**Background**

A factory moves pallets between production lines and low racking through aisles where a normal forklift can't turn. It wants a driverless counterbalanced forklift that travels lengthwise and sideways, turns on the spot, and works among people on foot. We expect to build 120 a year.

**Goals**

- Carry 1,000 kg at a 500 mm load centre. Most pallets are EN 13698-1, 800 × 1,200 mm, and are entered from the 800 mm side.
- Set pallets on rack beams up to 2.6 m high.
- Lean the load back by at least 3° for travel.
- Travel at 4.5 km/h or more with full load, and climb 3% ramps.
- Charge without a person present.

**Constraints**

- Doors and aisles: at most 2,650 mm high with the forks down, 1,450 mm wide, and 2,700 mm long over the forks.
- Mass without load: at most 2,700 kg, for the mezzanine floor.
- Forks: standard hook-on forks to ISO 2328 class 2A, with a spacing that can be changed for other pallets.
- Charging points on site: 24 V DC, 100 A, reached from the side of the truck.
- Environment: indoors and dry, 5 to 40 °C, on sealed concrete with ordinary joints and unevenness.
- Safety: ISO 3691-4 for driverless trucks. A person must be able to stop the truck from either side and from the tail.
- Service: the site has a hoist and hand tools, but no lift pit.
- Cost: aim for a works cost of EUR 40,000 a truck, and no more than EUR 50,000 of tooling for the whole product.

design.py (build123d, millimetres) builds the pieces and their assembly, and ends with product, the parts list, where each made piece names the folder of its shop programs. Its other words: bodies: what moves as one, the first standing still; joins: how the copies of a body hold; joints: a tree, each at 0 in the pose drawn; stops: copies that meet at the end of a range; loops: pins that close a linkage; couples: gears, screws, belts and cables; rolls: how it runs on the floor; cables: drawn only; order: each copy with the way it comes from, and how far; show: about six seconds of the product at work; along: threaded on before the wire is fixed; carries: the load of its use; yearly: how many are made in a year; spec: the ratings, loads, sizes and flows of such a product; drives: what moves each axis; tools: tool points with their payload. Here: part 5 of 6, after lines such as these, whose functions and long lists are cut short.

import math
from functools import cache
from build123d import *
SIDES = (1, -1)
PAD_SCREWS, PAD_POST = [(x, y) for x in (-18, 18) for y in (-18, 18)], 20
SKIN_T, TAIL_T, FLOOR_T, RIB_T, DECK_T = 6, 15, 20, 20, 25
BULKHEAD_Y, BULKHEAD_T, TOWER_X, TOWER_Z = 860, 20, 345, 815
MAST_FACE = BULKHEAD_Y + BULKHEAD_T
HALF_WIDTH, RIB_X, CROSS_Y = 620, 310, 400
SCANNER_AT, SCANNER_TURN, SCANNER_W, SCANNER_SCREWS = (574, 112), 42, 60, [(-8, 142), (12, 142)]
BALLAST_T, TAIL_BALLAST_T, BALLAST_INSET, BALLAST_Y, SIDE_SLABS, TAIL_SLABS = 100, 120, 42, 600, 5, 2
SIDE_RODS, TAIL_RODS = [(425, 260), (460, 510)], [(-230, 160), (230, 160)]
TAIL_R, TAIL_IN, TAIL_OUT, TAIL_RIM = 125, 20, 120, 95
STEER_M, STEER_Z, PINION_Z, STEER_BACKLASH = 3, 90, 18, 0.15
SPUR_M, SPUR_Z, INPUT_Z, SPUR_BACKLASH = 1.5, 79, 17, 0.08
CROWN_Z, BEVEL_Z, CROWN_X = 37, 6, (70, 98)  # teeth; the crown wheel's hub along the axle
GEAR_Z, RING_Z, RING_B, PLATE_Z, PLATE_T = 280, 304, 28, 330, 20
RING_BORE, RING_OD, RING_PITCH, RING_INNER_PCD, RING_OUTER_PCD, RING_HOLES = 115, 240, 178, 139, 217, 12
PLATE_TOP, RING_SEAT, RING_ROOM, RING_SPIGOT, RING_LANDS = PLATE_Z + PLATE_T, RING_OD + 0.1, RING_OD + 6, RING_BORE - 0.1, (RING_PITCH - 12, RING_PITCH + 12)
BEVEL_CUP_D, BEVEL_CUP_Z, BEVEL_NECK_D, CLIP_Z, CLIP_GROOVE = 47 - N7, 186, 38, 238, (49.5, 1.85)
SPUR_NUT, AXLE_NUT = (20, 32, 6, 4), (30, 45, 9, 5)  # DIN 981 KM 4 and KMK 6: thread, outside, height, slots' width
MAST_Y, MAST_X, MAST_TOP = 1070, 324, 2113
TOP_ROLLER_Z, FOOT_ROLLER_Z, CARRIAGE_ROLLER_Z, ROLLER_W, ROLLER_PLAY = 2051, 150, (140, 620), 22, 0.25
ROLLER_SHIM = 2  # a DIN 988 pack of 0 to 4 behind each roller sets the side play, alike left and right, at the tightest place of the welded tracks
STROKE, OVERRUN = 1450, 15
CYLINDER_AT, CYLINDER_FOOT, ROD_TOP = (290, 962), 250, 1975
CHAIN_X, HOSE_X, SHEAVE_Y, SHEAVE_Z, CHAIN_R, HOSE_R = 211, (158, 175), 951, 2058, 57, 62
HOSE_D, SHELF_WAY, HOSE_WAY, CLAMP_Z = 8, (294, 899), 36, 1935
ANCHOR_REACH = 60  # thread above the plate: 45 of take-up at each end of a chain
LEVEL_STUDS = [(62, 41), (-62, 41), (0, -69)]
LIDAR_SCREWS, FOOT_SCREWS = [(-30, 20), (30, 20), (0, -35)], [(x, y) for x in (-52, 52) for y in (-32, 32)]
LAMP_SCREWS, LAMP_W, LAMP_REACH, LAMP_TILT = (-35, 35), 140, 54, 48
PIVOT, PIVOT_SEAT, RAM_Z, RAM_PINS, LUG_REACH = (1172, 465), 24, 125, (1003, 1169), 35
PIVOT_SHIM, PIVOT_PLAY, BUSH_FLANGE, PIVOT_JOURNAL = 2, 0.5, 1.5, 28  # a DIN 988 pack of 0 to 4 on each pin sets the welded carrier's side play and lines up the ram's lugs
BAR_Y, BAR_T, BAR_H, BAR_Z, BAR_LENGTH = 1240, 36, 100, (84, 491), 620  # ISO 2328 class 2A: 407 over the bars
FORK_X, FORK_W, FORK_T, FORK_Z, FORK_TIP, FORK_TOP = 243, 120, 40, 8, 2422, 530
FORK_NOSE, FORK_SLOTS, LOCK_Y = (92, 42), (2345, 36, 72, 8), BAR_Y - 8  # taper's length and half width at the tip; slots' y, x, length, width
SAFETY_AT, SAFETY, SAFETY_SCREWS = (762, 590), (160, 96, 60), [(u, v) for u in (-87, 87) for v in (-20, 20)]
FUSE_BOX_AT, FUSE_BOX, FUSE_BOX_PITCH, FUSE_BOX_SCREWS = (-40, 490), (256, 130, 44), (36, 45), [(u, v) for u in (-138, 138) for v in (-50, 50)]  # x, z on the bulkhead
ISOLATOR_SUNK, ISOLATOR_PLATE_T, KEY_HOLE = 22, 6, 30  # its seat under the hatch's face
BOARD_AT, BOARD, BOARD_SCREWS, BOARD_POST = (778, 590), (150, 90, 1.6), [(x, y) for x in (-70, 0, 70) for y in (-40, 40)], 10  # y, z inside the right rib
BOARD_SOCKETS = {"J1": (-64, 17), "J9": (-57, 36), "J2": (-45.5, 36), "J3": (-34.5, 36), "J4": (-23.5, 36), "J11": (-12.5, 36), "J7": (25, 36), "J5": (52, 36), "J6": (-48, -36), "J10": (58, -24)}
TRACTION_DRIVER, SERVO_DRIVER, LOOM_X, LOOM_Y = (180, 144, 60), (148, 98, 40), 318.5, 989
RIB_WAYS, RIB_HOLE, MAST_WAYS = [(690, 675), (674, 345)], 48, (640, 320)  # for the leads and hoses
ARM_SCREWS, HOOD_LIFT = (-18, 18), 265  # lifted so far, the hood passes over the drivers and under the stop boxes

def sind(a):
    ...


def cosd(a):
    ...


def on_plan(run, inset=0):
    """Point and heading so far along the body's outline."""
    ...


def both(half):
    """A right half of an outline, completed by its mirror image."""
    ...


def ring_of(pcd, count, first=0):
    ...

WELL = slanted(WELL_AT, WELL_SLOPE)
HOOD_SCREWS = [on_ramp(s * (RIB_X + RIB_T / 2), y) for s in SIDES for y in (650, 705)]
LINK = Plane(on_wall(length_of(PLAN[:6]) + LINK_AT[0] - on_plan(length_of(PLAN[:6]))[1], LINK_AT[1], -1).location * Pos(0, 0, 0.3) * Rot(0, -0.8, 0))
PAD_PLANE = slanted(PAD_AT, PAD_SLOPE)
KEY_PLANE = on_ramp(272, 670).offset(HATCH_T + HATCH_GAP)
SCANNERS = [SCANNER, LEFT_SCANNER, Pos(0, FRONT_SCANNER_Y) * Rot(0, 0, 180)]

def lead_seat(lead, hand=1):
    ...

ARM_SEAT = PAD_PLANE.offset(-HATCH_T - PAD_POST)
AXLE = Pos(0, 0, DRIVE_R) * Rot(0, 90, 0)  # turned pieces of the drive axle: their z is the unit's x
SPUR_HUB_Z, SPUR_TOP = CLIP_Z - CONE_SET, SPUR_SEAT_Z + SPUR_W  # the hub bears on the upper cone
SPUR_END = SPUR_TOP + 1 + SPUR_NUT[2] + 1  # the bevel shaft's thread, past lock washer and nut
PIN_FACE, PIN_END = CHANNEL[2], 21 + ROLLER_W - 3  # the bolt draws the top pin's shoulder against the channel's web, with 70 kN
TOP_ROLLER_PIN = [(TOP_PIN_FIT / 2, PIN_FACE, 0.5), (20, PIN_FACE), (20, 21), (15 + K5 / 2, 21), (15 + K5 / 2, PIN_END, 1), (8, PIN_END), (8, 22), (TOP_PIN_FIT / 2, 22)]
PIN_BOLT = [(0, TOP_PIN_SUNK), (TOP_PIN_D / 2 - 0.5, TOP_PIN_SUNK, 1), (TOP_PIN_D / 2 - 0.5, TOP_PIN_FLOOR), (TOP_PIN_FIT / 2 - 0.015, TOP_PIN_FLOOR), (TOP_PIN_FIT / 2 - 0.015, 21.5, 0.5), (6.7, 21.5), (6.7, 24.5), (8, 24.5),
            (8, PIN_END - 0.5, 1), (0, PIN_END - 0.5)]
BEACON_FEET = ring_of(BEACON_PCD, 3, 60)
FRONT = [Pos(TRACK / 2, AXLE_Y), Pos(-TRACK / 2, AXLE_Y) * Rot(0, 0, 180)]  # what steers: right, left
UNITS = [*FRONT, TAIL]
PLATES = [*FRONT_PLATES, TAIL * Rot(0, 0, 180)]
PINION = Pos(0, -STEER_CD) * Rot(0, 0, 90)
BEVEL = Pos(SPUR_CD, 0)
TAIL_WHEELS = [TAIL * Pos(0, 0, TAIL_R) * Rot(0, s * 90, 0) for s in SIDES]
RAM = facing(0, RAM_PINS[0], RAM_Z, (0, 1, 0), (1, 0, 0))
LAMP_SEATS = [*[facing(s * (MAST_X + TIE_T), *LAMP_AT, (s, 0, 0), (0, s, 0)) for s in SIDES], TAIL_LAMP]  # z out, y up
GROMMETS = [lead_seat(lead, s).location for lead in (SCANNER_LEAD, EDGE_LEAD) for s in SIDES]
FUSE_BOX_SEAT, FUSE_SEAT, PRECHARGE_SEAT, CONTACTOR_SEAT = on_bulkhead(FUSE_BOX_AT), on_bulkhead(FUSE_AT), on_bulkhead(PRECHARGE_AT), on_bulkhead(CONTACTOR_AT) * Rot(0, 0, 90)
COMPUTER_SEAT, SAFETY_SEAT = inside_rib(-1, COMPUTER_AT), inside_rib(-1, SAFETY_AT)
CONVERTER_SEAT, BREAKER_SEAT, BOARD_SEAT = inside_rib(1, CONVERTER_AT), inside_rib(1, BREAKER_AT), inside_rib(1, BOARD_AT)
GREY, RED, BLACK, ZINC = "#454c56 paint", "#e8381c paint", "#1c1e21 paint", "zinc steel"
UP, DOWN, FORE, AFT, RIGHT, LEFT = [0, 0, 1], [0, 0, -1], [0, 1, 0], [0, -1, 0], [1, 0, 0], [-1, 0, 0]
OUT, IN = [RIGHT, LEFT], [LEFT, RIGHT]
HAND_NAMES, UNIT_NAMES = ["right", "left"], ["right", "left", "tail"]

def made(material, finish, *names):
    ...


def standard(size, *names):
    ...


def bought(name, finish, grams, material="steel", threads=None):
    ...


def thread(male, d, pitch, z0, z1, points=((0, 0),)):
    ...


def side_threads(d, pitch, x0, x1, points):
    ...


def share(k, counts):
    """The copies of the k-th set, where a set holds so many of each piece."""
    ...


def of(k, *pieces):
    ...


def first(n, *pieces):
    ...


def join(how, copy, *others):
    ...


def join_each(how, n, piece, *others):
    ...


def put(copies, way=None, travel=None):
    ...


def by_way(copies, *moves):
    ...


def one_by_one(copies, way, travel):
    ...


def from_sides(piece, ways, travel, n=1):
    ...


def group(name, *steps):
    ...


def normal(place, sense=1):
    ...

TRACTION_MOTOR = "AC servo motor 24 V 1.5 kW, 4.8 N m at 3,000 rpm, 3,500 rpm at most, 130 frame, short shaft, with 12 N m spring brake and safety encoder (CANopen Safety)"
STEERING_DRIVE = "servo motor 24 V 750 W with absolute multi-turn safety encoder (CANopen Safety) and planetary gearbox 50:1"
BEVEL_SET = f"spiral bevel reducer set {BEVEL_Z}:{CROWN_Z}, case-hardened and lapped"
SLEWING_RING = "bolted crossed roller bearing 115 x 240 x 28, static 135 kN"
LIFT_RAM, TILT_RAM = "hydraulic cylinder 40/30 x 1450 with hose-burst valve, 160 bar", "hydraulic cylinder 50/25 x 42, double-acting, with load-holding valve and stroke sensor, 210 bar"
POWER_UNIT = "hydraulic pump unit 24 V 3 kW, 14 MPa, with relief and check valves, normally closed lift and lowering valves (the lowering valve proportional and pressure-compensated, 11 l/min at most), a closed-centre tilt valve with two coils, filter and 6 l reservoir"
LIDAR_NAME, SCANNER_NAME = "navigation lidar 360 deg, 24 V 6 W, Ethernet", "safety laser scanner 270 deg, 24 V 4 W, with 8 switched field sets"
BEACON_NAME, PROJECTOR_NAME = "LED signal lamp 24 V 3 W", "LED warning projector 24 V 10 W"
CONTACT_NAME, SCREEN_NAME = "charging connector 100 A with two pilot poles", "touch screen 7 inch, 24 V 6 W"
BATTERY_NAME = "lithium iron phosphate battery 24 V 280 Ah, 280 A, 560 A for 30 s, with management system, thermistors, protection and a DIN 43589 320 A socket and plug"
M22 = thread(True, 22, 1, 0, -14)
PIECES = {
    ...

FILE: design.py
    **made("ABS", RED, "Hood", "Hood liner"),
    **made("ABS", "#667182 paint", "Hatch"),
    **made("ABS", "#24282d plastic", "Badge"),
    **made("PA12", RED, "Right bezel", "Left bezel", "Right vent frame", "Left vent frame"),
    **made("PA12", "#1c1e21 plastic", "Right louvre", "Left louvre"),
    **made("PA12", "#454c56 plastic", "Stop box"),
    **made("ABS", "#1c1e21 plastic", "Pinion guard"),
    **made("FR4", "green", "Output board"),

    **standard("ROD M20x545", "Long ballast rod"), **standard("ROD M20x290", "Short ballast rod"), **standard("ROD M6x55", "Levelling stud"), **standard("ISO7089 M20", "Ballast washer"),
    **standard("ISO4032 M20", "Ballast nut", "Barrel nut"), **standard("ISO4032 M16", "Anchor nut"), **standard("ISO4032 M12", "Sounder nut"), **standard("ISO4032 M6", "Levelling nut"), **standard("ISO2338 8x24", "Case dowel"),
    **standard("ISO4762 M16x40", "Mast bolt"), **standard("ISO4762 M12x40", "Deck bolt", "Rod bolt"), **standard("ISO4762 M12x30", "Hub screw"), **standard("ISO4762 M12x20", "Sheave screw"),
    **standard("ISO4762 M5x30", "Tip cover screw"), **standard("ISO4762 M3x20", "Tip sensor screw"),
    **standard("ISO4762 M6x40", "Clamp screw"), **standard("ISO4762 M4x10", "Contactor screw", "Junction screw", "Unit screw"), **standard("ISO7040 M16", "Ram nut"), **standard("CLINCH M4", "Lid nut"),
    **standard("ISO4762 M10x30", "Case bolt", "End stop screw"), **standard("ISO4762 M10x20", "Guard screw"), **standard("ISO4762 M8x35", "Outer ring screw"), **standard("ORING 135x2.5", "Cover seal"),
    **standard("ISO4762 M8x25", "Gearbox screw", "Motor screw", "Inner ring screw"), **standard("ISO4762 M8x20", "Pinion screw", "Bracket screw", "Battery screw", "Pump screw", "Pivot screw", "Fork keeper screw"),
    **standard("ISO4762 M6x16", "Charger screw", "Traction driver screw", "Arm screw", "Fuse box screw"), **standard("ISO4762 M6x12", "Post screw", "Projector screw", "Wire screw", "Earth screw"),
    **standard("ISO4762 M5x12", "Encoder screw", "Driver screw", "Contact screw", "Pinion guard screw"), **standard("ISO4762 M3x6", "Board screw"),
    **standard("ISO7380 M6x20", "Cover screw"), **standard("ISO7380 M6x12", "Beacon bracket screw"), **standard("ISO7380 M6x10", "Yoke screw"), **standard("ISO7380 M5x12", "Lidar screw"),
    **standard("ISO7380 M5x16", "Beacon screw"),
    **standard("ISO7380 M5x8", "Box screw"), **standard("ISO7380 M4x8", "Lid screw"), **standard("ISO10642 M5x16", "Hood screw"),
    **standard("ISO7380 M4x10", "Sounder screw", "Stop box screw", "Inlet screw", "Scanner screw", "Hatch screw"),

    "Slewing outer ring": bought(SLEWING_RING, GREY, 3970),
    "Slewing inner ring": bought(SLEWING_RING, "steel", 2830, threads=thread(False, 8, 1.25, RING_B, 0, ring_of(RING_INNER_PCD, RING_HOLES))),
    "Steering gearbox": bought(STEERING_DRIVE, "aluminium", 6200),
    "Steering motor": bought(STEERING_DRIVE, BLACK, 3000),
    "Steering shaft": bought(STEERING_DRIVE, "steel", 1300, threads=thread(False, 8, 1.25, GEAR_Z - PLATE_TOP + 1, GEAR_Z - PLATE_TOP + 22)),
    "Pinion washer": bought("large washer 8.4 x 30 x 3", ZINC, 15),
    "Traction stator": bought(TRACTION_MOTOR, BLACK, 8500),
    "Traction rotor": bought(TRACTION_MOTOR, "steel", 3600),
    "Traction brake": bought(TRACTION_MOTOR, ZINC, 1900),
    "Traction encoder": bought(TRACTION_MOTOR, BLACK, 200, "aluminium"),
    "Input bearing inner": bought("double-row ball bearing 3205-2RS C3", "steel", 80),
    "Input bearing outer": bought("double-row ball bearing 3205-2RS C3", "steel", 100),
    "Input key": bought("parallel key DIN 6885 A 6 x 6 x 12", "steel", 3),
    "Coupling hub": bought("clamp hub for an Oldham coupling 44, 30 N m, bore 19 with keyway", "aluminium", 50, "aluminium"),
    "Coupling disc": bought("disc for an Oldham coupling 44, 30 N m, 0.5 offset", "black plastic", 17, "acetal (POM)"),
    "Spur washer": bought("lock washer DIN 5406 MB 4", "steel", 4),
    "Spur nut": bought("bearing nut DIN 981 KM 4, M20 x 1", "steel", 20, threads=thread(False, 20, 1, 0, SPUR_NUT[2])),
    "Bevel pinion": bought(BEVEL_SET, "steel", 400, threads=thread(True, 20, 1, SPUR_END, SPUR_TOP - 1)),
    "Crown wheel": bought(BEVEL_SET, "steel", 1100),
    "Bevel cone": bought("cone of taper roller bearing 32005 X", "steel", 75),
    "Bevel cup": bought("cup of taper roller bearing 32005 X", "steel", 35),
    "Axle cone": bought("cone of taper roller bearing 33208", "steel", 480),
    "Axle cup": bought("cup of taper roller bearing 33208", "steel", 240),
    "Cover cone": bought("cone of taper roller bearing 33206", "steel", 230),
    "Cover cup": bought("cup of taper roller bearing 33206", "steel", 120),
    "Bevel circlip": bought("internal circlip DIN 472 47 x 1.75", "blackened steel", 7, "spring steel") | {"flexible": True},
    "Hub key": bought("parallel key DIN 6885 A 10 x 8 x 28", "steel", 16),
    "Crown key": bought("parallel key DIN 6885 A 10 x 8 x 20", "steel", 11),
    "Axle seal": bought("radial shaft seal DIN 3760 40 x 56 x 8", "black rubber", 18, "rubber NBR"),
    "Oil plug": bought("screw plug DIN 906 M12 x 1.5", ZINC, 8, threads=thread(True, 12, 1.5, 0, -10)),
    "Breather": bought("gearbox breather M10 x 1 taper, with splash baffle", "brass", 12, "brass", thread(True, 10, 1, 3, -8)),
    "Drive tyre": bought("antistatic press-on polyurethane tyre 230 x 75 on a steel band, for a 170 rim", "#e08a1e plastic", 3400, "polyurethane"),
    "Tail tyre": bought("antistatic press-on polyurethane tyre 250 x 100 on a steel band, for a 190 rim", "#e08a1e plastic", 5000, "polyurethane"),
    **{f"{seat} shim": bought(f"shim pack DIN 988 {size} x 1, stacked to set mesh and preload", "steel", grams) for seat, size, grams in (("Bevel", "37 x 47", 5), ("Axle", "63 x 80", 15), ("Cover", "50 x 62", 8))},
    "Sheave keeper": bought("large washer DIN 440 13.5 x 44 x 4", ZINC, 43),
    **{name: bought("large washer 8.4 x 30 x 3", ZINC, 15) for name in ("Pivot keeper", "Fork keeper")},
    "Wire eye": bought("ring eye M6 for a 1 mm wire rope", "steel", 2),
    "Earth lug": bought("ring terminal M6, 2.5 mm2, with toothed washer", "nickel", 2, "copper"),
    **{f"{line} clamp": bought(f"twin clamp DIN 3015-3 1D, 2 x {HOSE_D}, with cover plate and nut", "black plastic", 45, "PP", thread(False, 6, 1, 22, 30)) for line in ("Hose", "Lead")},
    "Tail bearing inner": bought("ball bearing 6207-2RS C3", "steel", 130),
    "Tail bearing outer": bought("ball bearing 6207-2RS C3", "steel", 160),
    "Axle washer": bought("support washer DIN 988 31 x 46 x 3", ZINC, 21),
    "Axle nut": bought("self-locking bearing nut KMK 6, M30 x 1.5", ZINC, 50, threads=thread(False, 30, 1.5, 0, 9)),
    "Mast roller": bought("combined mast bearing 30 x 69.5, graded to the track, with adjustable thrust roller", "steel", 520),
    "Foot roller": bought("combined mast bearing 30 x 113.5, graded to the track, with adjustable thrust roller", "steel", 1600),
    "Roller shim": bought(f"shim pack DIN 988 30 x 42 x {ROLLER_SHIM}, stacked to set the rollers' side play", "steel", 11),
    "Lift barrel": bought(LIFT_RAM, GREY, 10500, threads=thread(True, 20, 2.5, 0, -46)),
    "Lift rod": bought(LIFT_RAM, "chrome", 9400, threads=thread(False, 12, 1.75, ROD_TOP - CYLINDER_FOOT, ROD_TOP - CYLINDER_FOOT - 28)),
    "Sheave bearing inner": bought("double-row ball bearing 3206-2RS C3", "steel", 135),
    "Sheave bearing outer": bought("double-row ball bearing 3206-2RS C3", "steel", 160),
    "Sheave circlip": bought("internal circlip DIN 472 62 x 2", "blackened steel", 12, "spring steel") | {"flexible": True},
    "Chain anchor": bought("leaf chain anchor M16 for LH1234", "blackened steel", 390, threads=thread(True, 16, 2, ANCHOR_REACH, -45)),
    "Pivot bush": bought("self-lubricating flanged bronze bush 25 x 28 x 21", "bronze", 27, "phosphor bronze"),
    "Pivot shim": bought(f"shim pack DIN 988 25 x 35 x {PIVOT_SHIM}, stacked to set the fork carrier's side play", "steel", 7),
    "Tilt barrel": bought(TILT_RAM, GREY, 1900),
    "Tilt rod": bought(TILT_RAM, "chrome", 750),
    "Ram bolt": bought("shoulder screw ISO 7379 20 x 60, M16", "blackened steel", 250, threads=thread(True, 16, 2, -60, -82)),
    "Fork": bought("forged and proof-tested sensor fork ISO 2328 2A, 120 x 40 x 1142, 1,000 kg at 600, with closed cable channel and tip pocket", GREY, 62000, threads=thread(False, 20, 1.5, FORK_TOP, BAR_Z[1] + 6, [(0, LOCK_Y)])),
    "Fork latch": bought("spring latch pin for class 2 forks, M20 x 1.5", ZINC, 190, threads=thread(True, 20, 1.5, 0, BAR_Z[1] + 10 - FORK_TOP)),
    "Tip sensor": bought("photoelectric sensor 24 V, diffuse, with M8 plug", "black plastic", 20, "ABS"),
    "Pallet sensor": bought("photoelectric sensor M18, 24 V, with background suppression and M12 plug", "nickel", 60, "brass", thread(True, 18, 1, -2, -50)),
    "Sensor nut": bought("lock nut M18 x 1", "nickel", 7, "brass", thread(False, 18, 1, 0, 4)),
    "Junction box": bought("sensor junction box 24 V, IP67, with three M12 sockets and a cable gland", "black plastic", 150, "PA6"),
    "Pressure sensor": bought("pressure transmitter 250 bar, 24 V, 0 to 10 V, M12 x 1.5", "steel", 90, threads=thread(True, 12, 1.5, 0, -12)),
    "Lidar base": bought(LIDAR_NAME, "#2f6fb0 paint", 350, "aluminium", thread(False, 5, 0.8, 0, 10, LIDAR_SCREWS)),
    "Lidar body": bought(LIDAR_NAME, BLACK, 350, "aluminium"),
    "Lidar window": bought(LIDAR_NAME, "#b8601c plastic", 120, "PC"),
    "Lidar cap": bought(LIDAR_NAME, BLACK, 80, "aluminium"),
    "Projector": bought(PROJECTOR_NAME, BLACK, 620, "aluminium", side_threads(6, 1, LAMP_W / 2, LAMP_W / 2 - 14, [(0, 6)])),
    "Projector lens": bought(PROJECTOR_NAME, "#8a7a3c plastic", 20, "PC"),
    "Beacon base": bought(BEACON_NAME, "black plastic", 140, "ABS", thread(False, 5, 0.8, 0, 15, BEACON_FEET)),
    "Beacon lens": bought(BEACON_NAME, "#b4401c plastic", 110, "PC"),
    "Sounder": bought("voice sounder 24 V 5 W, with an M12 stem", GREY, 200, "ABS", thread(True, 12, 1.75, 0, -16)),
    "Stop button": bought("one-piece emergency stop button 22 mm, latching, two opening contacts", "#c8102e plastic", 60, "PA6", M22),
    **{f"{colour} button": bought(f"one-piece push button 22 mm with lamp 24 V, {colour.lower()}", f"{code} plastic", 35, "PA6", M22) for colour, code in (("Red", "#c8102e"), ("White", "#e8e8e8"), ("Green", "#12996b"), ("Blue", "#24509c"))},
    "Key switch": bought("key-operated battery isolator 24 V 400 A, breaking under load, with an M22 neck", "black plastic", 380, "PA6", thread(True, 22, 1, 4, -ISOLATOR_SUNK)),
    "Key bezel": bought("push-in escutcheon 76, bore 25, for a 30 hole in 3 sheet", "black rubber", 20, "rubber EPDM"),
    **{name: bought("panel nut M22 x 1", "black plastic", 3, "PA6", thread(False, 22, 1, 0, 4)) for name in ("Stop nut", "Panel nut")},
    "Screen": bought(SCREEN_NAME, "#2a2f36 plastic", 480, "ABS"),
    "Screen clamp": bought("panel clamp clip for the 7 inch screen", "black plastic", 20, "ABS"),
    "Height encoder": bought("absolute draw-wire safety encoder 3 m, two channels, 24 V, CANopen Safety", "aluminium", 900, "aluminium"),
    "Battery": bought(BATTERY_NAME, BLACK, 68000),
    "Battery plug": bought(BATTERY_NAME, "#55585e plastic", 500, "PA6"),
    "Valve block": bought(POWER_UNIT, "aluminium", 8000, "aluminium", thread(False, 12, 1.5, 160, 145)),
    "Pump motor": bought(POWER_UNIT, BLACK, 13000),
    "Oil tank": bought(POWER_UNIT, "white plastic", 7000, "HDPE"),
    "Charger": bought("on-board charger 230 V to 24 V 50 A, with mains and output fuses, fan, thermal cut-out and drive-away interlock contact", "aluminium", 4200, "aluminium"),
    "Navigation computer": bought("fanless navigation computer 24 V 30 W with Wi-Fi, CAN and Ethernet", "aluminium", 1200, "aluminium"),
    "Safety controller": bought("modular safety controller 24 V 12 W, 40 inputs, 24 outputs, a 6 A relay output, CANopen Safety, speed and position monitor for 6 encoders", "#e8c21c plastic", 1100, "PC"),
    "Converter": bought("isolated converter 24 V to 24 V 10 A, 15 A for 5 s, with 20 A input fuse", "aluminium", 450, "aluminium"),
    "Logic breaker": bought("electronic circuit breaker 24 V, three current-limiting channels: 3 A, 4 A, 8 A", "#55585e plastic", 130, "PA6"),
    "Precharge unit": bought("pre-charge unit 24 V with relay, 10 ohm 50 W resistor, 5 A fuse and ready contact", "aluminium", 160, "aluminium"),
    "Main contactor": bought("main contactor 24 V 400 A, with mirror contact and 0.4 A economy coil", "black plastic", 650, "PA6"),
    "Charge contactor": bought("charging contactor 24 V 125 A, with mirror contact", "black plastic", 550, "PA6"),
    "Main fuse": bought("fuse ANL 400 A in its holder", "black plastic", 160, "PA6"),
    "Fuse box": bought("distribution box 24 V 400 A with two plus bars, a minus bar and bolt-down fuses: 160 A, 3 x 125 A, 3 x 50 A, 20 A", "black plastic", 1600, "PA6"),
    "Board post": bought("hexagon standoff M3 x 10, male and female", "brass", 2, "brass", thread(True, 3, 0.5, 0, -6) + thread(False, 3, 0.5, BOARD_POST, BOARD_POST - 7.5)),
    "Hatch post": bought("hexagon standoff M4 x 20, male and female", ZINC, 6, threads=thread(True, 4, 0.7, 0, -6) + thread(False, 4, 0.7, PAD_POST, PAD_POST - 10)),
    "Traction driver": bought("AC motor controller 24 V, 250 A phase peak, 110 A from the battery at most, with brake output and safe torque off, CANopen", "aluminium", 1700, "aluminium"),
    "Steering driver": bought("servo drive 24 V, 100 A phase peak, 40 A from the battery at most, with safe torque off, CANopen", "aluminium", 750, "aluminium"),
    "Pump driver": bought("DC pump controller 24 V 200 A, 160 A from the battery at most, with safe torque off by a second power switch, CANopen", "aluminium", 900, "aluminium"),
    "Contact block": bought(CONTACT_NAME, "#2f7d55 plastic", 250, "PA6"),
    "Power contact": bought(CONTACT_NAME, "nickel", 42, "copper"),
    "Pilot contact": bought(CONTACT_NAME, "nickel", 19, "copper"),
    "Mains inlet": bought("flanged mains inlet 230 V 16 A with earth", "black plastic", 60, "PA6"),
    "Infrared link": bought("infrared data link 24 V 1 W, with an M22 stem", "#c4ccd0 plastic", 50, "ABS", M22),
    "Grommet": bought("push-in cable grommet, bore 8, for a 12 hole in 6 plate", "black rubber", 1, "rubber EPDM"),
    "Top grommet": bought("push-in cable grommet, bore 16, for a 20 hole in 5 plate", "black rubber", 2, "rubber EPDM"),
    "Cheek grommet": bought("push-in cable grommet, bore 8, for a 12 hole in 20 plate", "black rubber", 2, "rubber EPDM"),
    "Hose grommet": bought("push-in cable grommet, bore 32, for a 36 hole in 20 plate", "black rubber", 7, "rubber EPDM"),
    "Rib bush": bought("flanged cable bush, bore 44, for a 48 hole in 20 plate", "black rubber", 8, "rubber EPDM"),
    "Box grommet": bought("push-in cable grommet, bore 14, for an 18 hole in 2 sheet", "black rubber", 1, "rubber EPDM"),
    "Post grommet": bought("push-in cable grommet, bore 16, for a 20 hole in 12 plate", "black rubber", 3, "rubber EPDM"),
    "Scanner body": bought(SCANNER_NAME, "#2f6fb0 paint", 190, "aluminium", side_threads(4, 0.7, SCANNER_W / 2, SCANNER_W / 2 - 8, SCANNER_SCREWS)),
    "Scanner window": bought(SCANNER_NAME, "black plastic", 60, "PC"),
    "Safety edge": bought("pressure-sensitive safety edge 25 x 28", "#454c56 plastic", 300, "rubber EPDM"),
}

PIECES["Floor"]["threads"] = thread(False, 20, 2.5, FLOOR_T, 0, both(SIDE_RODS))
PIECES["Tail deck"]["threads"] = thread(False, 20, 2.5, DECK_T, 0, TAIL_RODS)
PIECES["Post top"]["threads"] = thread(False, 6, 1, 5, 0, LEVEL_STUDS)
PIECES["Top roller pin"]["threads"] = thread(False, 16, 2, TOP_ROLLER_PIN[6][1], PIN_END)
PIECES["Pin bolt"]["threads"] = thread(True, 16, 2, PIN_BOLT[8][1], PIN_BOLT[7][1])

STEERED = {"Slewing outer ring": 1, "Outer ring screw": RING_HOLES, "Steering gear": 1, "Case bolt": 6, "Case dowel": 2}
GEAR_CASE = {"Input bearing outer": 1, "Gear case": 1, "Bevel cup": 2, "Bevel circlip": 1, "Axle cup": 1, "Cover cup": 1, "Axle seal": 1, "Gear cover": 1, "Cover screw": 8, "Oil plug": 2, "Breather": 1,
             "Case lid": 1, "Bevel shim": 2, "Axle shim": 1, "Cover shim": 1, "Cover seal": 1}
BODIES = {
    "frame": ["Floor-1"],
    **{f"{hand} unit": share(k, STEERED | GEAR_CASE) for k, hand in enumerate(HAND_NAMES)},
    "tail unit": share(2, STEERED) + first(1, "Tail flange", "Tail post", "Tail axle", "Tail collar") + first(2, "Tail spacer", "Axle washer", "Axle nut") + first(4, "Tail bearing inner"),
    **{f"{unit} pinion": of(k, "Steering shaft", "Steering pinion", "Pinion washer", "Pinion screw") for k, unit in enumerate(UNIT_NAMES)},
    **{f"{hand} rotor": of(k, "Traction rotor", "Input pinion", "Input bearing inner", "Input key", "Coupling disc") + share(k, {"Coupling hub": 2}) for k, hand in enumerate(HAND_NAMES)},
    **{f"{hand} bevel shaft": of(k, "Bevel pinion", "Bevel spacer", "Spur wheel", "Spur washer", "Spur nut") + share(k, {"Bevel cone": 2}) for k, hand in enumerate(HAND_NAMES)},
    **{f"{hand} wheel": of(k, "Drive axle", "Crown wheel", "Hub key", "Crown key", "Axle cone", "Cover cone", "Drive hub", "Drive tyre", "Hub cap", "Hub screw") for k, hand in enumerate(HAND_NAMES)},
    **{f"{hand} tail wheel": share(k, {"Tail hub": 1, "Tail tyre": 1, "Tail bearing outer": 2}) for k, hand in enumerate(HAND_NAMES)},
    "inner mast": first(2, "Inner upright", "Inner tie", "Sheave post", "Rod lug", "Sheave pin", "Sheave bearing inner", "Pulley guard", "Guard screw", "Lift rod", "Rod bolt", "Roller stub", "Foot roller",
                        "Sheave keeper", "Sheave screw", "End stop", "Hose keeper") + first(4, "Inner flange", "End stop screw") + ["Top tie-1"] + first(8, "Roller shim")[6:],
    **{f"{hand} sheave": of(k, "Chain sheave", "Sheave bearing outer", "Sheave circlip") for k, hand in enumerate(HAND_NAMES)},
    **{f"{hand} pulley": of(k, "Hose pulley") for k, hand in enumerate(HAND_NAMES)},
    "carriage": first(2, "Carriage cheek", "Ram lug", "Pivot shim", "Pivot pin", "Pivot keeper", "Pivot screw") + first(1, "Carriage floor", "Carriage tie", "Ram bolt", "Ram nut", "Wire arm", "Wire eye", "Wire screw")
                + first(1, "Clamp bar", "Junction box") + first(2, "Junction screw") + share(1, {"Chain anchor": 2, "Anchor nut": 4, "Hose grommet": 2, "Hose clamp": 1, "Lead clamp": 1, "Clamp screw": 2})
                + first(4, "Roller pin") + first(6, "Roller shim")[2:] + first(6, "Mast roller")[2:],
    "fork carrier": first(2, "Carrier cheek", "Pivot bush", "Fork", "Fork latch", "Fork keeper", "Fork keeper screw", "Tip cover", "Tip sensor", "Sensor nut") + first(4, "Tip cover screw", "Tip sensor screw")
                    + first(1, "Fork bar", "Lower fork bar", "Sensor tab", "Pallet sensor") + share(1, {"Ram lug": 2, "Ram bolt": 1, "Ram nut": 1}),
    "tilt barrel": ["Tilt barrel-1"],
    "tilt rod": ["Tilt rod-1"],
}

JOINS = [
    *join("weld", "Floor-1", "Bulkhead-1", "Cross wall-1", *first(2, "Rib"), *first(1, "Right corner plate", "Left corner plate", "Right side plate", "Left side plate")),
    *join("weld", "Bulkhead-1", "Mast ledge-1", "Right side plate-1", "Left side plate-1", *first(2, "Rib", "Wheel deck", "Deck gusset", "Deck brace")),
    *join("weld", "Tail deck-1", "Cross wall-1", *first(2, "Rib")),
    *join("weld", "Cross wall-1", *first(2, "Rib")), *join("weld", "Rib-1", "Isolator plate-1"),
    *join("weld", "Right corner plate-1", "Tail plate-1", "Right side plate-1", "Scanner guard-1", "Scanner guard-3"),
    *join("weld", "Left corner plate-1", "Tail plate-1", "Left side plate-1", "Scanner guard-2", "Scanner guard-4"),
    *join("weld", "Scanner guard-3", "Scanner ear-1", "Scanner ear-2"), *join("weld", "Scanner guard-4", "Scanner ear-3", "Scanner ear-4"),
    *join_each("weld", 2, "Wheel deck", "Deck gusset", "Deck brace"),
    *[[f"Hood guide-{n}", f"{skin} plate-1", "weld"] for n, skin in enumerate(("Right corner", "Left corner", "Right side", "Left side"), 1)],
    *join("weld", "Tail post-1", "Tail flange-1"),
    *join_each("weld", 2, "Outer upright", "Mast gusset", "Foot cheek", "Cylinder seat", "Cylinder collar", "Head cheek", "Hose finger", "Clamp tab", "Strap", "Cable clip"),
    *join("weld", "Outer upright-1", "Side arm-1"),
    *join("weld", "Upper tie-1", *first(2, "Mast gusset", "Hose lug")),
    *join("weld", "Foot tie-1", *first(2, "Foot cheek", "Cylinder seat", "Scanner arm")),
    *join_each("weld", 2, "Foot cheek", "Cylinder seat"),
    *join("weld", "Head tube-1", *first(2, "Head cheek", "Tube cap")),
    *join("weld", "Head plate-1", *first(2, "Head cheek", "Anchor shelf")),
    *join("weld", "Head web-1", *first(2, "Anchor shelf")),
    *join_each("weld", 2, "Head cheek", "Anchor shelf"),
    *[[flange, f"Inner upright-{k + 1}", "weld"] for k in (0, 1) for flange in share(k, {"Inner flange": 2})],
    *[[flange, other, "weld"] for k, flange in enumerate(("Inner flange-2", "Inner flange-3")) for other in ("Inner tie-1", "Inner tie-2", "Top tie-1", *of(k, "Sheave post"))],
    *join_each("weld", 2, "Inner upright", "Roller stub"),
    *join_each("weld", 2, "Sheave post", "Rod lug"), *join("weld", "Top tie-1", *first(2, "Sheave post", "Hose keeper")),
    *join("weld", "Carriage floor-1", "Wire arm-1", *first(2, "Carriage cheek", "Ram lug")),
    *join("weld", "Carriage cheek-1", "Carriage tie-1", "Clamp bar-1", "Roller pin-1", "Roller pin-3"), *join("weld", "Carriage cheek-2", "Carriage tie-1", "Clamp bar-1", "Roller pin-2", "Roller pin-4"),
    *join("weld", "Fork bar-1", *first(2, "Carrier cheek")), *join("weld", "Lower fork bar-1", "Ram lug-3", "Ram lug-4", *first(2, "Carrier cheek")), *join("weld", "Sensor tab-1", "Ram lug-3", "Ram lug-4"),
    *join("weld", "Bracket top-1", "Bracket back-1", "Lamp hanger-1", *first(2, "Bracket side")), *join("weld", "Bracket back-1", *first(2, "Bracket side")),
    *join("weld", "Lidar post-1", "Post foot-1", "Post top-1"),
    *join("weld", "Box shell-1", "Box end-1", "Box inlet end-1"),

    *[[f"Case dowel-{n}", case, "press"] for k, case in enumerate(("Gear case-1", "Gear case-2", "Tail flange-1")) for n in (2 * k + 1, 2 * k + 2)],
    *join_each("press", 2, "Input bearing inner", "Input pinion"), *join_each("press", 2, "Input bearing outer", "Steering gear"),
    *join_each("press", 2, "Gear case", "Axle cup", "Axle seal"), *join_each("press", 2, "Gear cover", "Cover cup"),
    *[[f"{ring}-{n}", f"{seat}-{(n + 1) // 2}", "press"] for n in range(1, 5) for ring, seat in (("Bevel cup", "Gear case"), ("Bevel cone", "Bevel pinion"), ("Tail bearing outer", "Tail hub"))],
    *join_each("press", 2, "Drive axle", "Axle cone", "Cover cone", "Crown wheel", "Drive hub"),  # the crown wheel is shrunk on; the hub's taper is drawn up by its screw, to 35 kN
    *join_each("press", 2, "Drive hub", "Drive tyre"), *join_each("press", 2, "Tail hub", "Tail tyre"),
    *join("press", "Tail axle-1", "Tail post-1", *first(4, "Tail bearing inner")),
    *join_each("press", 2, "Top roller pin", "Mast roller"), *[[f"Roller pin-{n}", f"Mast roller-{n + 2}", "press"] for n in range(1, 5)], *join_each("press", 2, "Roller stub", "Foot roller"),
    *join_each("press", 2, "Sheave pin", "Sheave post", "Sheave bearing inner"), *join_each("press", 2, "Chain sheave", "Sheave bearing outer"),
    *join_each("press", 2, "Pivot pin", "Carriage cheek"), *join_each("press", 2, "Pivot bush", "Carrier cheek"),
    *join("press", "Box shell-1", *first(5, "Lid nut")), *[[f"Rib bush-{n}", f"Rib-{2 - n % 2}", "press"] for n in range(1, 5)],
    *join("clamp", "Screen clamp-1", "Screen-1"),
    *[[hub, shaft, "clamp"] for k in (0, 1) for hub, shaft in zip(share(k, {"Coupling hub": 2}), of(k, "Input pinion", "Traction rotor"))],
    *join("glue", "Hood-1", *first(2, "Hood liner"), *first(1, "Right bezel", "Left bezel", "Right vent frame", "Left vent frame")),
    *join("glue", "Badge-1", "Right bezel-1", "Left bezel-1"),
    *join("glue", "Right louvre-1", "Right vent frame-1"), *join("glue", "Left louvre-1", "Left vent frame-1"),
    *join("glue", "Safety edge-1", "Right side plate-1"), *join("glue", "Safety edge-2", "Left side plate-1"),
]

STEER_RANGE, TILT_RANGE = [-100, 100], [-2, 4]


def hinge(name, on, moves, at, axis, **more):
    return {"name": name, "type": "hinge", "on": on, "moves": moves, "at": list(at), "axis": axis, **more}

JOINTS = [
    *[hinge(f"{unit} steer", "frame", f"{unit} unit", (UNITS[k] * Pos(0, 0, RING_Z + RING_B / 2)).position, UP, range=STEER_RANGE) for k, unit in enumerate(UNIT_NAMES)],
    *[hinge(f"{unit} pinion", "frame", f"{unit} pinion", (PLATES[k] * PINION * Pos(0, 0, PLATE_TOP)).position, UP) for k, unit in enumerate(UNIT_NAMES)],
    *[hinge(f"{hand} wheel", f"{hand} unit", f"{hand} wheel", (FRONT[k] * AXLE).position, LEFT) for k, hand in enumerate(HAND_NAMES)],
    *[hinge(f"{hand} bevel shaft", f"{hand} unit", f"{hand} bevel shaft", (FRONT[k] * BEVEL * Pos(0, 0, BEVEL_CUP_Z)).position, UP) for k, hand in enumerate(HAND_NAMES)],
    *[hinge(f"{hand} rotor", f"{hand} unit", f"{hand} rotor", (FRONT[k] * Pos(0, 0, GEAR_Z + 10)).position, UP) for k, hand in enumerate(HAND_NAMES)],
    *[hinge(f"{hand} tail wheel", "tail unit", f"{hand} tail wheel", (TAIL_WHEELS[k] * Pos(0, 0, (TAIL_IN + TAIL_OUT) / 2)).position, LEFT) for k, hand in enumerate(HAND_NAMES)],
    {"name": "lift", "type": "slide", "on": "frame", "moves": "inner mast", "at": [0, MAST_Y, TOP_ROLLER_Z], "axis": UP, "range": [0, STROKE]},
    {"name": "carriage", "type": "slide", "on": "inner mast", "moves": "carriage", "at": [0, MAST_Y, CARRIAGE_ROLLER_Z[1]], "axis": UP, "range": [0, STROKE + OVERRUN]},
    *[hinge(f"{hand} {wheel}", "inner mast", f"{hand} {wheel}", (s * x, SHEAVE_Y, SHEAVE_Z), RIGHT) for hand, s in zip(HAND_NAMES, SIDES) for wheel, x in (("sheave", CHAIN_X), ("pulley", sum(HOSE_X) / 2))],
    hinge("tilt", "carriage", "fork carrier", (0, *PIVOT), RIGHT, range=TILT_RANGE, after={"lift": 100}),
    hinge("tilt barrel", "carriage", "tilt barrel", RAM.position, RIGHT, range=[-4, 4]),
    {"name": "tilt rod", "type": "slide", "on": "tilt barrel", "moves": "tilt rod", "at": list(RAM.position), "axis": FORE, "range": [-14, 28]},
]

COUPLES = [
    *[{"follows": f"{unit} pinion", "drive": f"{unit} steer", "ratio": -STEER_Z / PINION_Z, "between": of(k, "Steering pinion", "Steering gear")} for k, unit in enumerate(UNIT_NAMES)],
    *[{"follows": f"{hand} bevel shaft", "drive": f"{hand} wheel", "ratio": -SIDES[k] * CROWN_Z / BEVEL_Z, "between": of(k, "Bevel pinion", "Crown wheel"), "unit": True} for k, hand in enumerate(HAND_NAMES)],
    *[{"follows": f"{hand} rotor", "drive": f"{hand} bevel shaft", "ratio": -SPUR_Z / INPUT_Z, "between": of(k, "Input pinion", "Spur wheel")} for k, hand in enumerate(HAND_NAMES)],
    {"follows": "carriage", "drive": "lift", "ratio": 1, "cable": True},
]

# Steering: 2.4 N m x 50 x 5 at 85%. Traction: 4.8 N m x 28.7 at 94%, 5 km/h. Lift: two bores of 40 at 120 and 140 bar; 82 mm/s empty, 52 laden. Tilt: a bore of 50 at 120 and 140 bar, 340 from the pivot.
DRIVES = [
    *[{"joint": f"{unit} steer", "by": of(k, "Steering gearbox", "Steering shaft"), "rated": 500, "peak": 1000, "speed": 72} for k, unit in enumerate(UNIT_NAMES)],
    *[{"joint": f"{hand} wheel", "by": of(k, "Traction stator", "Traction rotor"), "rated": 130, "peak": 380, "speed": 692, "brake": True, "with": f"{hand} steer"} for k, hand in enumerate(HAND_NAMES)],
    {"joint": "lift", "by": ["Lift barrel-1", "Lift rod-1"], "rated": 30000, "peak": 35000, "speed": 82, "brake": True},
    {"joint": "tilt", "by": ["Tilt barrel-1", "Tilt rod-1"], "rated": 8000, "peak": 9300, "speed": 2, "brake": True},
]


def steering_steps(k, base):
    """From the steering gear up, alike for the three units."""
    return [put(share(k, {"Case dowel": 2}), UP, 30), *[put(of(k, "Case lid"), UP, 30)] * (k < 2), put(f"@{base}" if k < 2 else of(k, "Steering gear"), UP, 80), put(share(k, {"Case bolt": 6}), UP, 60),
            put(of(k, "Slewing inner ring", "Slewing outer ring"), UP, 80), put(share(k, {"Outer ring screw": RING_HOLES}), UP, 60), put(of(k, "Unit plate"), UP, 60), put(share(k, {"Inner ring screw": RING_HOLES}), UP, 60),
            put(of(k, "Steering gearbox", "Steering motor", "Steering shaft"), UP, 90), put(share(k, {"Gearbox screw": 4}), UP, 280),
            put(of(k, "Steering pinion"), DOWN, 320), put(of(k, "Pinion washer"), DOWN, 300), put(of(k, "Pinion screw"), DOWN, 320),
            put(of(k, "Pinion guard"), AFT if k < 2 else FORE, 120), put(share(k, {"Pinion guard screw": 2}), DOWN, 330)]


def front_unit(k):
    hand, out, inboard = HAND_NAMES[k], OUT[k], IN[k]
    cones, cups, shims, hubs, plugs = (share(k, {part: 2}) for part in ("Bevel cone", "Bevel cup", "Bevel shim", "Coupling hub", "Oil plug"))
    return [
        group(f"{hand} axle", put(of(k, "Drive axle")), put(of(k, "Crown key"), DOWN, 30), put(of(k, "Crown wheel"), out, 60), put(of(k, "Cover cone"), out, 40), put(of(k, "Axle cone"), inboard, 80)),
        group(f"{hand} bevel shaft", put(of(k, "Bevel pinion")), put(cones[0], UP, 90), put(of(k, "Bevel spacer"), UP, 80), put(cones[1], UP, 60)),
        group(f"{hand} cover", put(of(k, "Gear cover")), put(of(k, "Cover shim"), inboard, 30), put(of(k, "Cover cup"), inboard, 30)),
        group(f"{hand} wheel", put(of(k, "Drive hub")), put(of(k, "Drive tyre"), inboard, 90)),
        group(f"{hand} input shaft", put(of(k, "Input pinion")), put(of(k, "Input bearing inner", "Input bearing outer"), UP, 45), put(of(k, "Input key"), out, 20), put(hubs[0], UP, 30)),
        group(f"{hand} input", put(of(k, "Steering gear")), put(f"@{hand} input shaft", UP, 80), put(of(k, "Breather"), UP, 40)),
        group(f"{hand} motor", put(of(k, "Traction stator", "Traction rotor", "Traction brake", "Traction encoder")), put(hubs[1], DOWN, 30)),
        group(f"{hand} unit", put(of(k, "Gear case")), put(of(k, "Axle seal"), out, 140), put(of(k, "Axle shim"), out, 140), put(of(k, "Axle cup"), out, 140), put(of(k, "Cover seal"), out, 30),
              put(shims[0], UP, 110), put(cups[0], UP, 110), put(f"@{hand} bevel shaft", UP, 140), put(cups[1], UP, 70), put(shims[1], UP, 60),
              put(of(k, "Bevel circlip"), UP, 60), put(of(k, "Spur wheel"), UP, 50), put(of(k, "Spur washer"), UP, 30), put(of(k, "Spur nut"), UP, 40), put(f"@{hand} axle", out, 180), put(f"@{hand} cover", out, 50),
              put(share(k, {"Cover screw": 8}), out, 50), put(plugs[0], out, 40), put(plugs[1], (FORE, AFT)[k], 30),
              put(of(k, "Hub key"), DOWN, 90), put(f"@{hand} wheel", inboard, 120), put(of(k, "Hub cap"), inboard, 50),
              put(of(k, "Hub screw"), inboard, 70), *steering_steps(k, f"{hand} input"),
              put(of(k, "Coupling disc"), UP, 80), put(f"@{hand} motor", UP, 60), put(share(k, {"Motor screw": 4}), UP, 290)),
        put(f"@{hand} unit", DOWN, 650), put(share(k, {"Deck bolt": 6}), UP, 300)]


def tail_wheel(k):
    inner, outer = share(k, {"Tail bearing inner": 2}), share(k, {"Tail bearing outer": 2})
    return group(f"{HAND_NAMES[k]} tail wheel", put(of(k, "Tail hub")), put(of(k, "Tail tyre"), OUT[k], 120), put([inner[0], outer[0]], IN[k], 40), put(of(k, "Tail spacer"), OUT[k], 100), put([inner[1], outer[1]], OUT[k], 50))


def sensor_fork(k):
    hand = HAND_NAMES[k]
    return [group(f"{hand} tip", put(of(k, "Tip cover")), put(of(k, "Tip sensor"), DOWN, 20), put(share(k, {"Tip sensor screw": 2}), DOWN, 30)),
            group(f"{hand} fork", put(of(k, "Fork")), put(f"@{hand} tip", UP, 50), put(share(k, {"Tip cover screw": 2}), DOWN, 40))]


def scanner(k, way):
    return [put(of(k, "Scanner body", "Scanner window"), way, 120), *[put(share(k, {"Scanner screw": 4})[n::2], list(Plane(SCANNERS[k]).x_dir * s), 30) for n, s in enumerate(SIDES)]]


def lamp(k):
    screws = share(k, {"Projector screw": 2})
    return [put(of(k, "Lamp yoke"), normal(LAMP_SEATS[k]), 100), put(share(k, {"Yoke screw": 2}), normal(LAMP_SEATS[k]), 100), put(of(k, "Projector", "Projector lens"), normal(LAMP_SEATS[k]), 100),
            *[put(screw, list(Plane(LAMP_SEATS[k]).x_dir * s), 30) for screw, s in zip(screws, SIDES)]]


# Every screw and nut in metal is set with threadlocker. The gear cases' lids are laid in flange sealant; each takes about 0.6 l of SAE 80W-90 up to its level plug and drains by the plug in its cover.
# The steering teeth are brushed with open-gear grease. The tail panel's parting is filled before the hood is painted.
ORDER = [
    put("Floor-1"), put("Bulkhead-1", FORE, 60), put("Mast ledge-1", FORE, 60), put(first(2, "Rib"), UP, 730), put("Cross wall-1", UP, 730), put("Tail deck-1", UP, 480),
    put("Right side plate-1", RIGHT, 120), put("Left side plate-1", LEFT, 120), put("Right corner plate-1", AFT, 350), put("Left corner plate-1", AFT, 350), put("Tail plate-1", AFT, 80),
    put(first(2, "Wheel deck"), FORE, 60), put(first(2, "Deck gusset"), FORE, 450), put(first(2, "Deck brace"), UP, 450), put(first(4, "Scanner guard"), AFT, 350), put(first(4, "Scanner ear"), AFT, 150),
    put(first(4, "Hood guide"), UP, 150), put("Isolator plate-1", LEFT, 30),

    *front_unit(0), *front_unit(1), tail_wheel(0), tail_wheel(1),
    group("tail unit", put("Tail flange-1"), put("Tail post-1", DOWN, 30), put("Tail axle-1", RIGHT, 260), put("Tail collar-1", LEFT, 130), put("@right tail wheel", RIGHT, 130), put("@left tail wheel", LEFT, 130),
          *from_sides("Axle washer", OUT, 40), *from_sides("Axle nut", OUT, 40), *steering_steps(2, None)),
    put("@tail unit", DOWN, 650), put(share(2, {"Deck bolt": 6}), UP, 480),
    put(first(4, "Long ballast rod") + first(2, "Short ballast rod"), UP, 750), *[put(share(k, {"Side ballast": 2}), UP, 750) for k in range(SIDE_SLABS)], *one_by_one(first(TAIL_SLABS, "Tail ballast"), UP, 450),
    put(first(6, "Ballast washer"), UP, 250), put(first(6, "Ballast nut"), UP, 250),

    group("outer mast", put("Upper tie-1"), *from_sides("Mast gusset", OUT, 40), put(first(2, "Outer upright"), FORE, 150), *from_sides("Foot cheek", OUT, 40), put("Foot tie-1", AFT, 40), put(first(2, "Cylinder seat"), DOWN, 190),
          put(first(2, "Scanner arm"), FORE, 30), put(first(2, "Hose lug"), UP, 120), put(first(2, "Cylinder collar"), AFT, 130), *from_sides("Head cheek", OUT, 40), put(first(2, "Anchor shelf"), AFT, 160), put("Head web-1", UP, 300), put("Head plate-1", AFT, 90),
          put("Head tube-1", RIGHT, 720), *from_sides("Tube cap", OUT, 30), put(first(2, "Hose finger"), AFT, 200), *from_sides("Clamp tab", OUT, 40), put("Side arm-1", AFT, 260), put(first(2, "Strap"), AFT, 260),
          *from_sides("Cable clip", OUT, 40), put(first(1, "Hose clamp", "Lead clamp"), UP, 200), put(first(2, "Clamp screw"), FORE, 60), put(first(2, "Hose grommet"), UP, 40),
          *from_sides("Cheek grommet", OUT, 40), *scanner(2, FORE)),
    *[group(f"{hand} rail", put(of(k, "Inner upright")), *[put(flange, way, 30) for flange, way in zip(share(k, {"Inner flange": 2}), (FORE, AFT)[::SIDES[k]])]) for k, hand in enumerate(HAND_NAMES)],
    group("inner mast", put("Top tie-1"), put(first(2, "Hose keeper"), FORE, 30), put("@right rail", FORE, 40), put("@left rail", FORE, 40), put(first(2, "Inner tie"), AFT, 110), put(first(2, "Sheave post"), AFT, 120), put(first(2, "Rod lug"), AFT, 90),
          *from_sides("Roller stub", OUT, 60), put("Roller shim-7", RIGHT, 40), put("Roller shim-8", LEFT, 40), *from_sides("Foot roller", OUT, 50),
          *from_sides("Sheave pin", IN, 60), *from_sides("Sheave keeper", OUT, 50), *from_sides("Sheave screw", OUT, 60),
          *from_sides("End stop", IN, 40), *from_sides("End stop screw", IN, 50, 2)),
    *sensor_fork(0), *sensor_fork(1),
    group("fork carrier", put("Lower fork bar-1"), put(first(2, "Carrier cheek"), AFT, 40), put("Fork bar-1", FORE, 40), put(share(1, {"Ram lug": 2}), AFT, 40), put("Sensor tab-1", DOWN, 60), *from_sides("Pivot bush", IN, 40),
          put("@right fork", RIGHT, 150), put("@left fork", LEFT, 150), put(first(2, "Fork latch"), UP, 70), *from_sides("Fork keeper", OUT, 30), *from_sides("Fork keeper screw", OUT, 40)),
    group("carriage", put("Carriage floor-1"), *from_sides("Carriage cheek", OUT, 40), put("Carriage tie-1", FORE, 110), put("Clamp bar-1", FORE, 180), put(first(2, "Ram lug"), DOWN, 40), put("Wire arm-1", UP, 40),
          *[put(copies[k::2], OUT[k], 60) for copies in (first(4, "Roller pin"), first(6, "Roller shim")[2:], first(6, "Mast roller")[2:]) for k in (0, 1)], put("Wire eye-1", LEFT, 30), put("Wire screw-1", LEFT, 30),
          put("@fork carrier", FORE, 120), put(first(2, "Pivot shim"), UP, 90), *from_sides("Pivot pin", OUT, 110), *from_sides("Pivot keeper", IN, 30), *from_sides("Pivot screw", IN, 40), put(share(1, {"Hose grommet": 2}), UP, 40),
          put(["Tilt barrel-1", "Tilt rod-1"], DOWN, 160), put("Ram bolt-1", RIGHT, 360), put("Ram nut-1", LEFT, 300),
          by_way("Ram bolt-2", (100, 0, 0), (0, 0, -130)), by_way("Ram nut-2", (-40, 0, 0), (0, 0, -130)),
          group("pallet sensor", put("Pallet sensor-1"), put("Sensor nut-2", FORE, 30)), put("@pallet sensor", AFT, 30), put("Sensor nut-1", FORE, 60),
          put("Junction box-1", DOWN, 120), put(first(2, "Junction screw"), DOWN, 120), put(of(1, "Hose clamp", "Lead clamp"), AFT, 60), put(share(1, {"Clamp screw": 2}), FORE, 60),
          put(["Anchor nut-5", "Anchor nut-7"], UP, 500), put(["Chain anchor-3", "Chain anchor-4"], UP, 550), put(["Anchor nut-6", "Anchor nut-8"], DOWN, 90)),
    group("mast", put("@outer mast"), *[put(of(k, "Lift barrel", "Lift rod"), UP, 1950) for k in (0, 1)], put(first(2, "Barrel nut"), DOWN, 170),
          put(["Anchor nut-1", "Anchor nut-3"], UP, 300), put(first(2, "Chain anchor"), UP, 350), put(["Anchor nut-2", "Anchor nut-4"], DOWN, 80),
          put("@inner mast", UP, 2050), put(first(2, "Rod bolt"), UP, 220),
          *[step for k, hand in enumerate(HAND_NAMES) for step in (
              group(f"{hand} top roller", put(of(k, "Top roller pin")), put(of(k, "Roller shim"), IN[k], 30), put(of(k, "Mast roller"), IN[k], 30)), put(f"@{hand} top roller", UP, 170))],
          *from_sides("Pin bolt", OUT, 70), put("@carriage", DOWN, 620),
          *[step for k, hand in enumerate(HAND_NAMES) for step in (
              group(f"{hand} sheave", put(of(k, "Chain sheave")), put(of(k, "Sheave bearing inner", "Sheave bearing outer"), IN[k], 40), put(of(k, "Sheave circlip"), IN[k], 30)), put(f"@{hand} sheave", IN[k], 90))],
          *from_sides("Hose pulley", IN, 60), *from_sides("Pulley guard", IN, 30), *from_sides("Guard screw", IN, 40), put("Height encoder-1", DOWN, 180), put(first(2, "Encoder screw"), FORE, 30)),
    put("@mast", FORE, 500), by_way(first(8, "Mast bolt"), (0, -60, 0), (0, 0, 720)),

    put(first(1, "Valve block", "Pump motor", "Oil tank"), UP, 750), put(first(4, "Pump screw"), UP, 750), put("Pressure sensor-1", UP, 600),
    put(["Contact block-1", *first(2, "Power contact", "Pilot contact")], LEFT, 50), put(first(4, "Contact screw"), LEFT, 40),
    put("Mains inlet-1", LEFT, 50), put(first(2, "Inlet screw"), LEFT, 40), put("Charger-1", UP, 750), put(first(4, "Charger screw"), UP, 750),
    put("Charge contactor-1", UP, 750), put(first(2, "Contactor screw"), UP, 750), put("Earth lug-1", UP, 750), put("Earth screw-1", UP, 750), *[put(f"Rib bush-{n}", OUT[(n + 1) % 2], 40) for n in range(1, 5)],
    *[by_way(copies, (200, 0, 0), (0, 0, 460)) for copies in (first(1, "Navigation computer", "Safety controller"), first(8, "Unit screw"))],
    *[by_way(copies, (-170, 0, 0), (0, -30, 0), (0, 0, 560)) for copies in (
        first(1, "Pump driver", "Converter", "Logic breaker"), share(3, {"Driver screw": 4}) + share(2, {"Unit screw": 4}), first(6, "Board post"), "Output board-1", first(6, "Board screw"))],
    by_way("Fuse box-1", (0, -30, 0), (0, 0, 420)), by_way(first(4, "Fuse box screw"), (0, -40, 0), (0, 0, 420)),
    put(first(1, "Main contactor", "Precharge unit", "Main fuse"), AFT, 100), put(share(2, {"Unit screw": 6}), AFT, 100),
    put("Steering driver-3", UP, 260), put(share(2, {"Driver screw": 4}), UP, 260),
    *from_sides("Traction driver", OUT, 300), *from_sides("Traction driver screw", OUT, 320, 4), *from_sides("Steering driver", OUT, 300), *from_sides("Driver screw", OUT, 320, 4),
    *[put(of(k, "Grommet"), normal(at), 20) for k, at in enumerate(GROMMETS)],
    *[step for k in (0, 1) for step in scanner(k, list(-Plane(SCANNERS[k]).y_dir))],
    put("Key switch-1", normal(KEY_PLANE.location, -1), 45), put("Panel nut-5", normal(KEY_PLANE.location), 40),
    *from_sides("Safety edge", OUT, 80),
    put("Battery-1", UP, 750), put(first(4, "Battery screw"), UP, 750), put("Battery plug-1", UP, 550),

    group("lidar bracket", put("Bracket top-1"), put("Bracket back-1", FORE, 30), put(first(2, "Bracket side"), DOWN, 80), put("Lamp hanger-1", DOWN, 80)),
    put("@lidar bracket", AFT, 80), put(first(4, "Bracket screw"), AFT, 60),
    group("lidar post", put("Post foot-1"), put("Lidar post-1", UP, 30), put("Post top-1", UP, 30)), put("@lidar post", UP, 60), put(first(4, "Post screw"), UP, 40), put("Post grommet-1", DOWN, 30),
    put("Top grommet-1", UP, 30), put(first(3, "Levelling stud"), UP, 30), put(share(2, {"Levelling nut": 3}), DOWN, 30), put(first(3, "Levelling nut"), UP, 40),
    group("lidar", put("Levelling plate-1"), put(first(1, "Lidar base", "Lidar body", "Lidar window", "Lidar cap"), UP, 30), put(first(3, "Lidar screw"), DOWN, 30)),
    put("@lidar", UP, 40), put(share(1, {"Levelling nut": 3}), UP, 130), *lamp(0), *lamp(1), *lamp(2),
    *from_sides("Beacon bracket", OUT, 40), *from_sides("Beacon bracket screw", OUT, 130, 2), *[by_way(of(k, "Beacon base", "Beacon lens"), (0, 0, 16), (110 * s, 0, 0)) for k, s in enumerate(SIDES)],
    put(first(6, "Beacon screw"), DOWN, 40),
    *from_sides("Sounder bracket", OUT, 40), *from_sides("Sounder screw", OUT, 80, 2), *[by_way(of(k, "Sounder"), (0, 0, 20), (80 * s, 0, 0)) for k, s in enumerate(SIDES)], put(first(2, "Sounder nut"), DOWN, 30),
    *[step for k, hand in enumerate(HAND_NAMES) for step in (
        group(f"{hand} stop", put(of(k, "Stop box")), put(of(k, "Stop button"), OUT[k], 60), put(of(k, "Stop nut"), IN[k], 70)), put(f"@{hand} stop", OUT[k], 40))],
    *from_sides("Stop box screw", OUT, 90, 4),
    group("control box", put("Box shell-1"), put(first(4, "Lid nut"), FORE, 20), put("Lid nut-5", DOWN, 20), put("Box end-1", RIGHT, 30), put("Box inlet end-1", LEFT, 30),
          put("Box flag-1", UP, 30), put("Lid screw-5", UP, 50)),
    put("@control box", AFT, 60), put(first(2, "Box screw"), AFT, 130), put("Box grommet-1", LEFT, 20),
    group("control panel", put("Box lid-1"), put("Screen-1", AFT, 50), put("Screen clamp-1", FORE, 50), put(first(1, "Red button", "White button", "Green button", "Blue button"), AFT, 50), put(first(4, "Panel nut"), FORE, 50)),
    put("@control panel", AFT, 60), put(first(4, "Lid screw"), AFT, 30),

    group("hood", put("Hood-1"), put("Right vent frame-1", LEFT, 40), put("Left vent frame-1", RIGHT, 40), put("Right louvre-1", LEFT, 40), put("Left louvre-1", RIGHT, 40), *from_sides("Hood liner", IN, 40),
          put("Right bezel-1", AFT, 60), put("Left bezel-1", AFT, 60), put("Badge-1", AFT, 60), put("Stop button-3", normal(WELL.location), 80), put("Stop nut-3", normal(WELL.location, -1), 60),
          put("Infrared link-1", normal(LINK.location), 30), put("Panel nut-6", normal(LINK.location, -1), 30)),
    by_way("@hood", (0, 0, HOOD_LIFT), (0, -1400, 0)), put(first(4, "Hood screw"), normal(HOOD_SCREWS[0].location), 40),
    put("Hatch arm-1", UP, 120), put(first(2, "Arm screw"), UP, 60), put(first(4, "Hatch post"), normal(ARM_SEAT.location), 60),
    group("hatch", put("Hatch-1"), put("Key bezel-1", normal(KEY_PLANE.location), 30)),
    put("@hatch", normal(PAD_PLANE.location), 100), put(first(4, "Hatch screw"), normal(PAD_PLANE.location), 40),
]

PLUS, MINUS, MOTOR, SIGNAL, HOSE, PIPE, CHAIN, EARTH = "#b01818 plastic", "black rubber", "#d9661f plastic", "#55585e plastic", "black rubber", ZINC, "blackened steel", "#9bb820 plastic"


def cable(d, finish, *points, hand=1):
    """Points are (x, y, z) on the frame, or (body, (x, y, z)) with a direction if it matters; hand -1 is the mirror image."""
    flip = lambda p: [round(hand * p[0], 2), round(p[1], 2), round(p[2], 2)]
    return {"d": d, "finish": finish, "through": [[p[0], *map(flip, p[1:])] if isinstance(p[0], str) else ["frame", flip(p)] for p in points]}


def terminal(seat, u, v, h, hand=1):
    """A point of a unit, from its seat."""
    p = (seat * Pos(u, v, h)).position
    return hand * p.X, p.Y, p.Z


def stud(driver_at, size, k):
    """Top of a driver's k-th power stud, or of its signal plug if k is None."""
    w, d, h = size
    return terminal(driver_at, *((0, d / 2 - 18) if k is None else (k * (w - 60) / 4, 18 - d / 2)), h + 12)


def over_sheave(x, r):
    return [("inner mast", (x, SHEAVE_Y - r * cosd(a), SHEAVE_Z + r * sind(a)), (0, sind(a), cosd(a))) for a in (0, 45, 90, 135, 180)]


def through_rib(way, dy, dz, outward=True):
    y, z = RIB_WAYS[way]
    return [("frame", (x, y + dy, z + dz), RIGHT if outward else LEFT) for x in (RIB_X - 8, RIB_X + RIB_T + 8)[::1 if outward else -1]]


def through_bulkhead(way, x, dz=0):
    return [("frame", (x, y, MAST_WAYS[way] + dz), FORE) for y in (BULKHEAD_Y - 10, MAST_FACE + 4)]


def along_skin(z, *runs, inset=24):
    return [(*on_plan(run, inset)[:2], z) for run in runs]


def through_skin(lead):
    seat = lead_seat(lead)
    return [("frame", tuple(seat.offset(z).origin), tuple(-seat.z_dir)) for z in (3, -SKIN_T - 4)]


def to_loom():
    return [through_bulkhead(0, 192, 20)[0], (206, MAST_FACE + 8, 660), (260, 912, 662), (312, 925, 672), (322, 962, 700), *upward(LOOM_X, LOOM_Y, 760)]


def upward(x, y, *heights):
    return [("frame", (x, y, z), UP) for z in heights]


def bar_stud(column, row, hand=1):
    """Top of a stud of the fuse box. Row 1 is switched plus, 0 live plus, -1 minus."""
    return terminal(FUSE_BOX_SEAT, hand * column * FUSE_BOX_PITCH[0], row * FUSE_BOX_PITCH[1], FUSE_BOX[2] + 15, hand)


def on_board(socket, hand=1):
    """The plug in a socket of the output board."""
    return terminal(BOARD_SEAT, *BOARD_SOCKETS[socket], BOARD_POST + 15, hand)


def on_safety(u, row, hand=1):
    """A terminal in the safety controller's upper (1) or lower (-1) row."""
    return terminal(SAFETY_SEAT, u, row * (SAFETY[1] / 2 - 14), SAFETY[2] + 8, hand)


def on_computer(u, hand=1):
    return terminal(COMPUTER_SEAT, u, 49, 56, hand)


def across_bay(dy, z):
    """From right to left in the tied bundle that crosses in front of the battery."""
    return [(x, 720 + dy, z) for x in (150, 0, -150)]


def to_safety(hand, dy, dz, u):
    """In through the rib's upper bush to the safety controller's upper row."""
    return [*through_rib(0, dy, dz, False), *(across_bay(dy, 675 + dz) if hand > 0 else [(255, 700 + dy, 666 + dz)]), on_safety(u, 1, hand)]
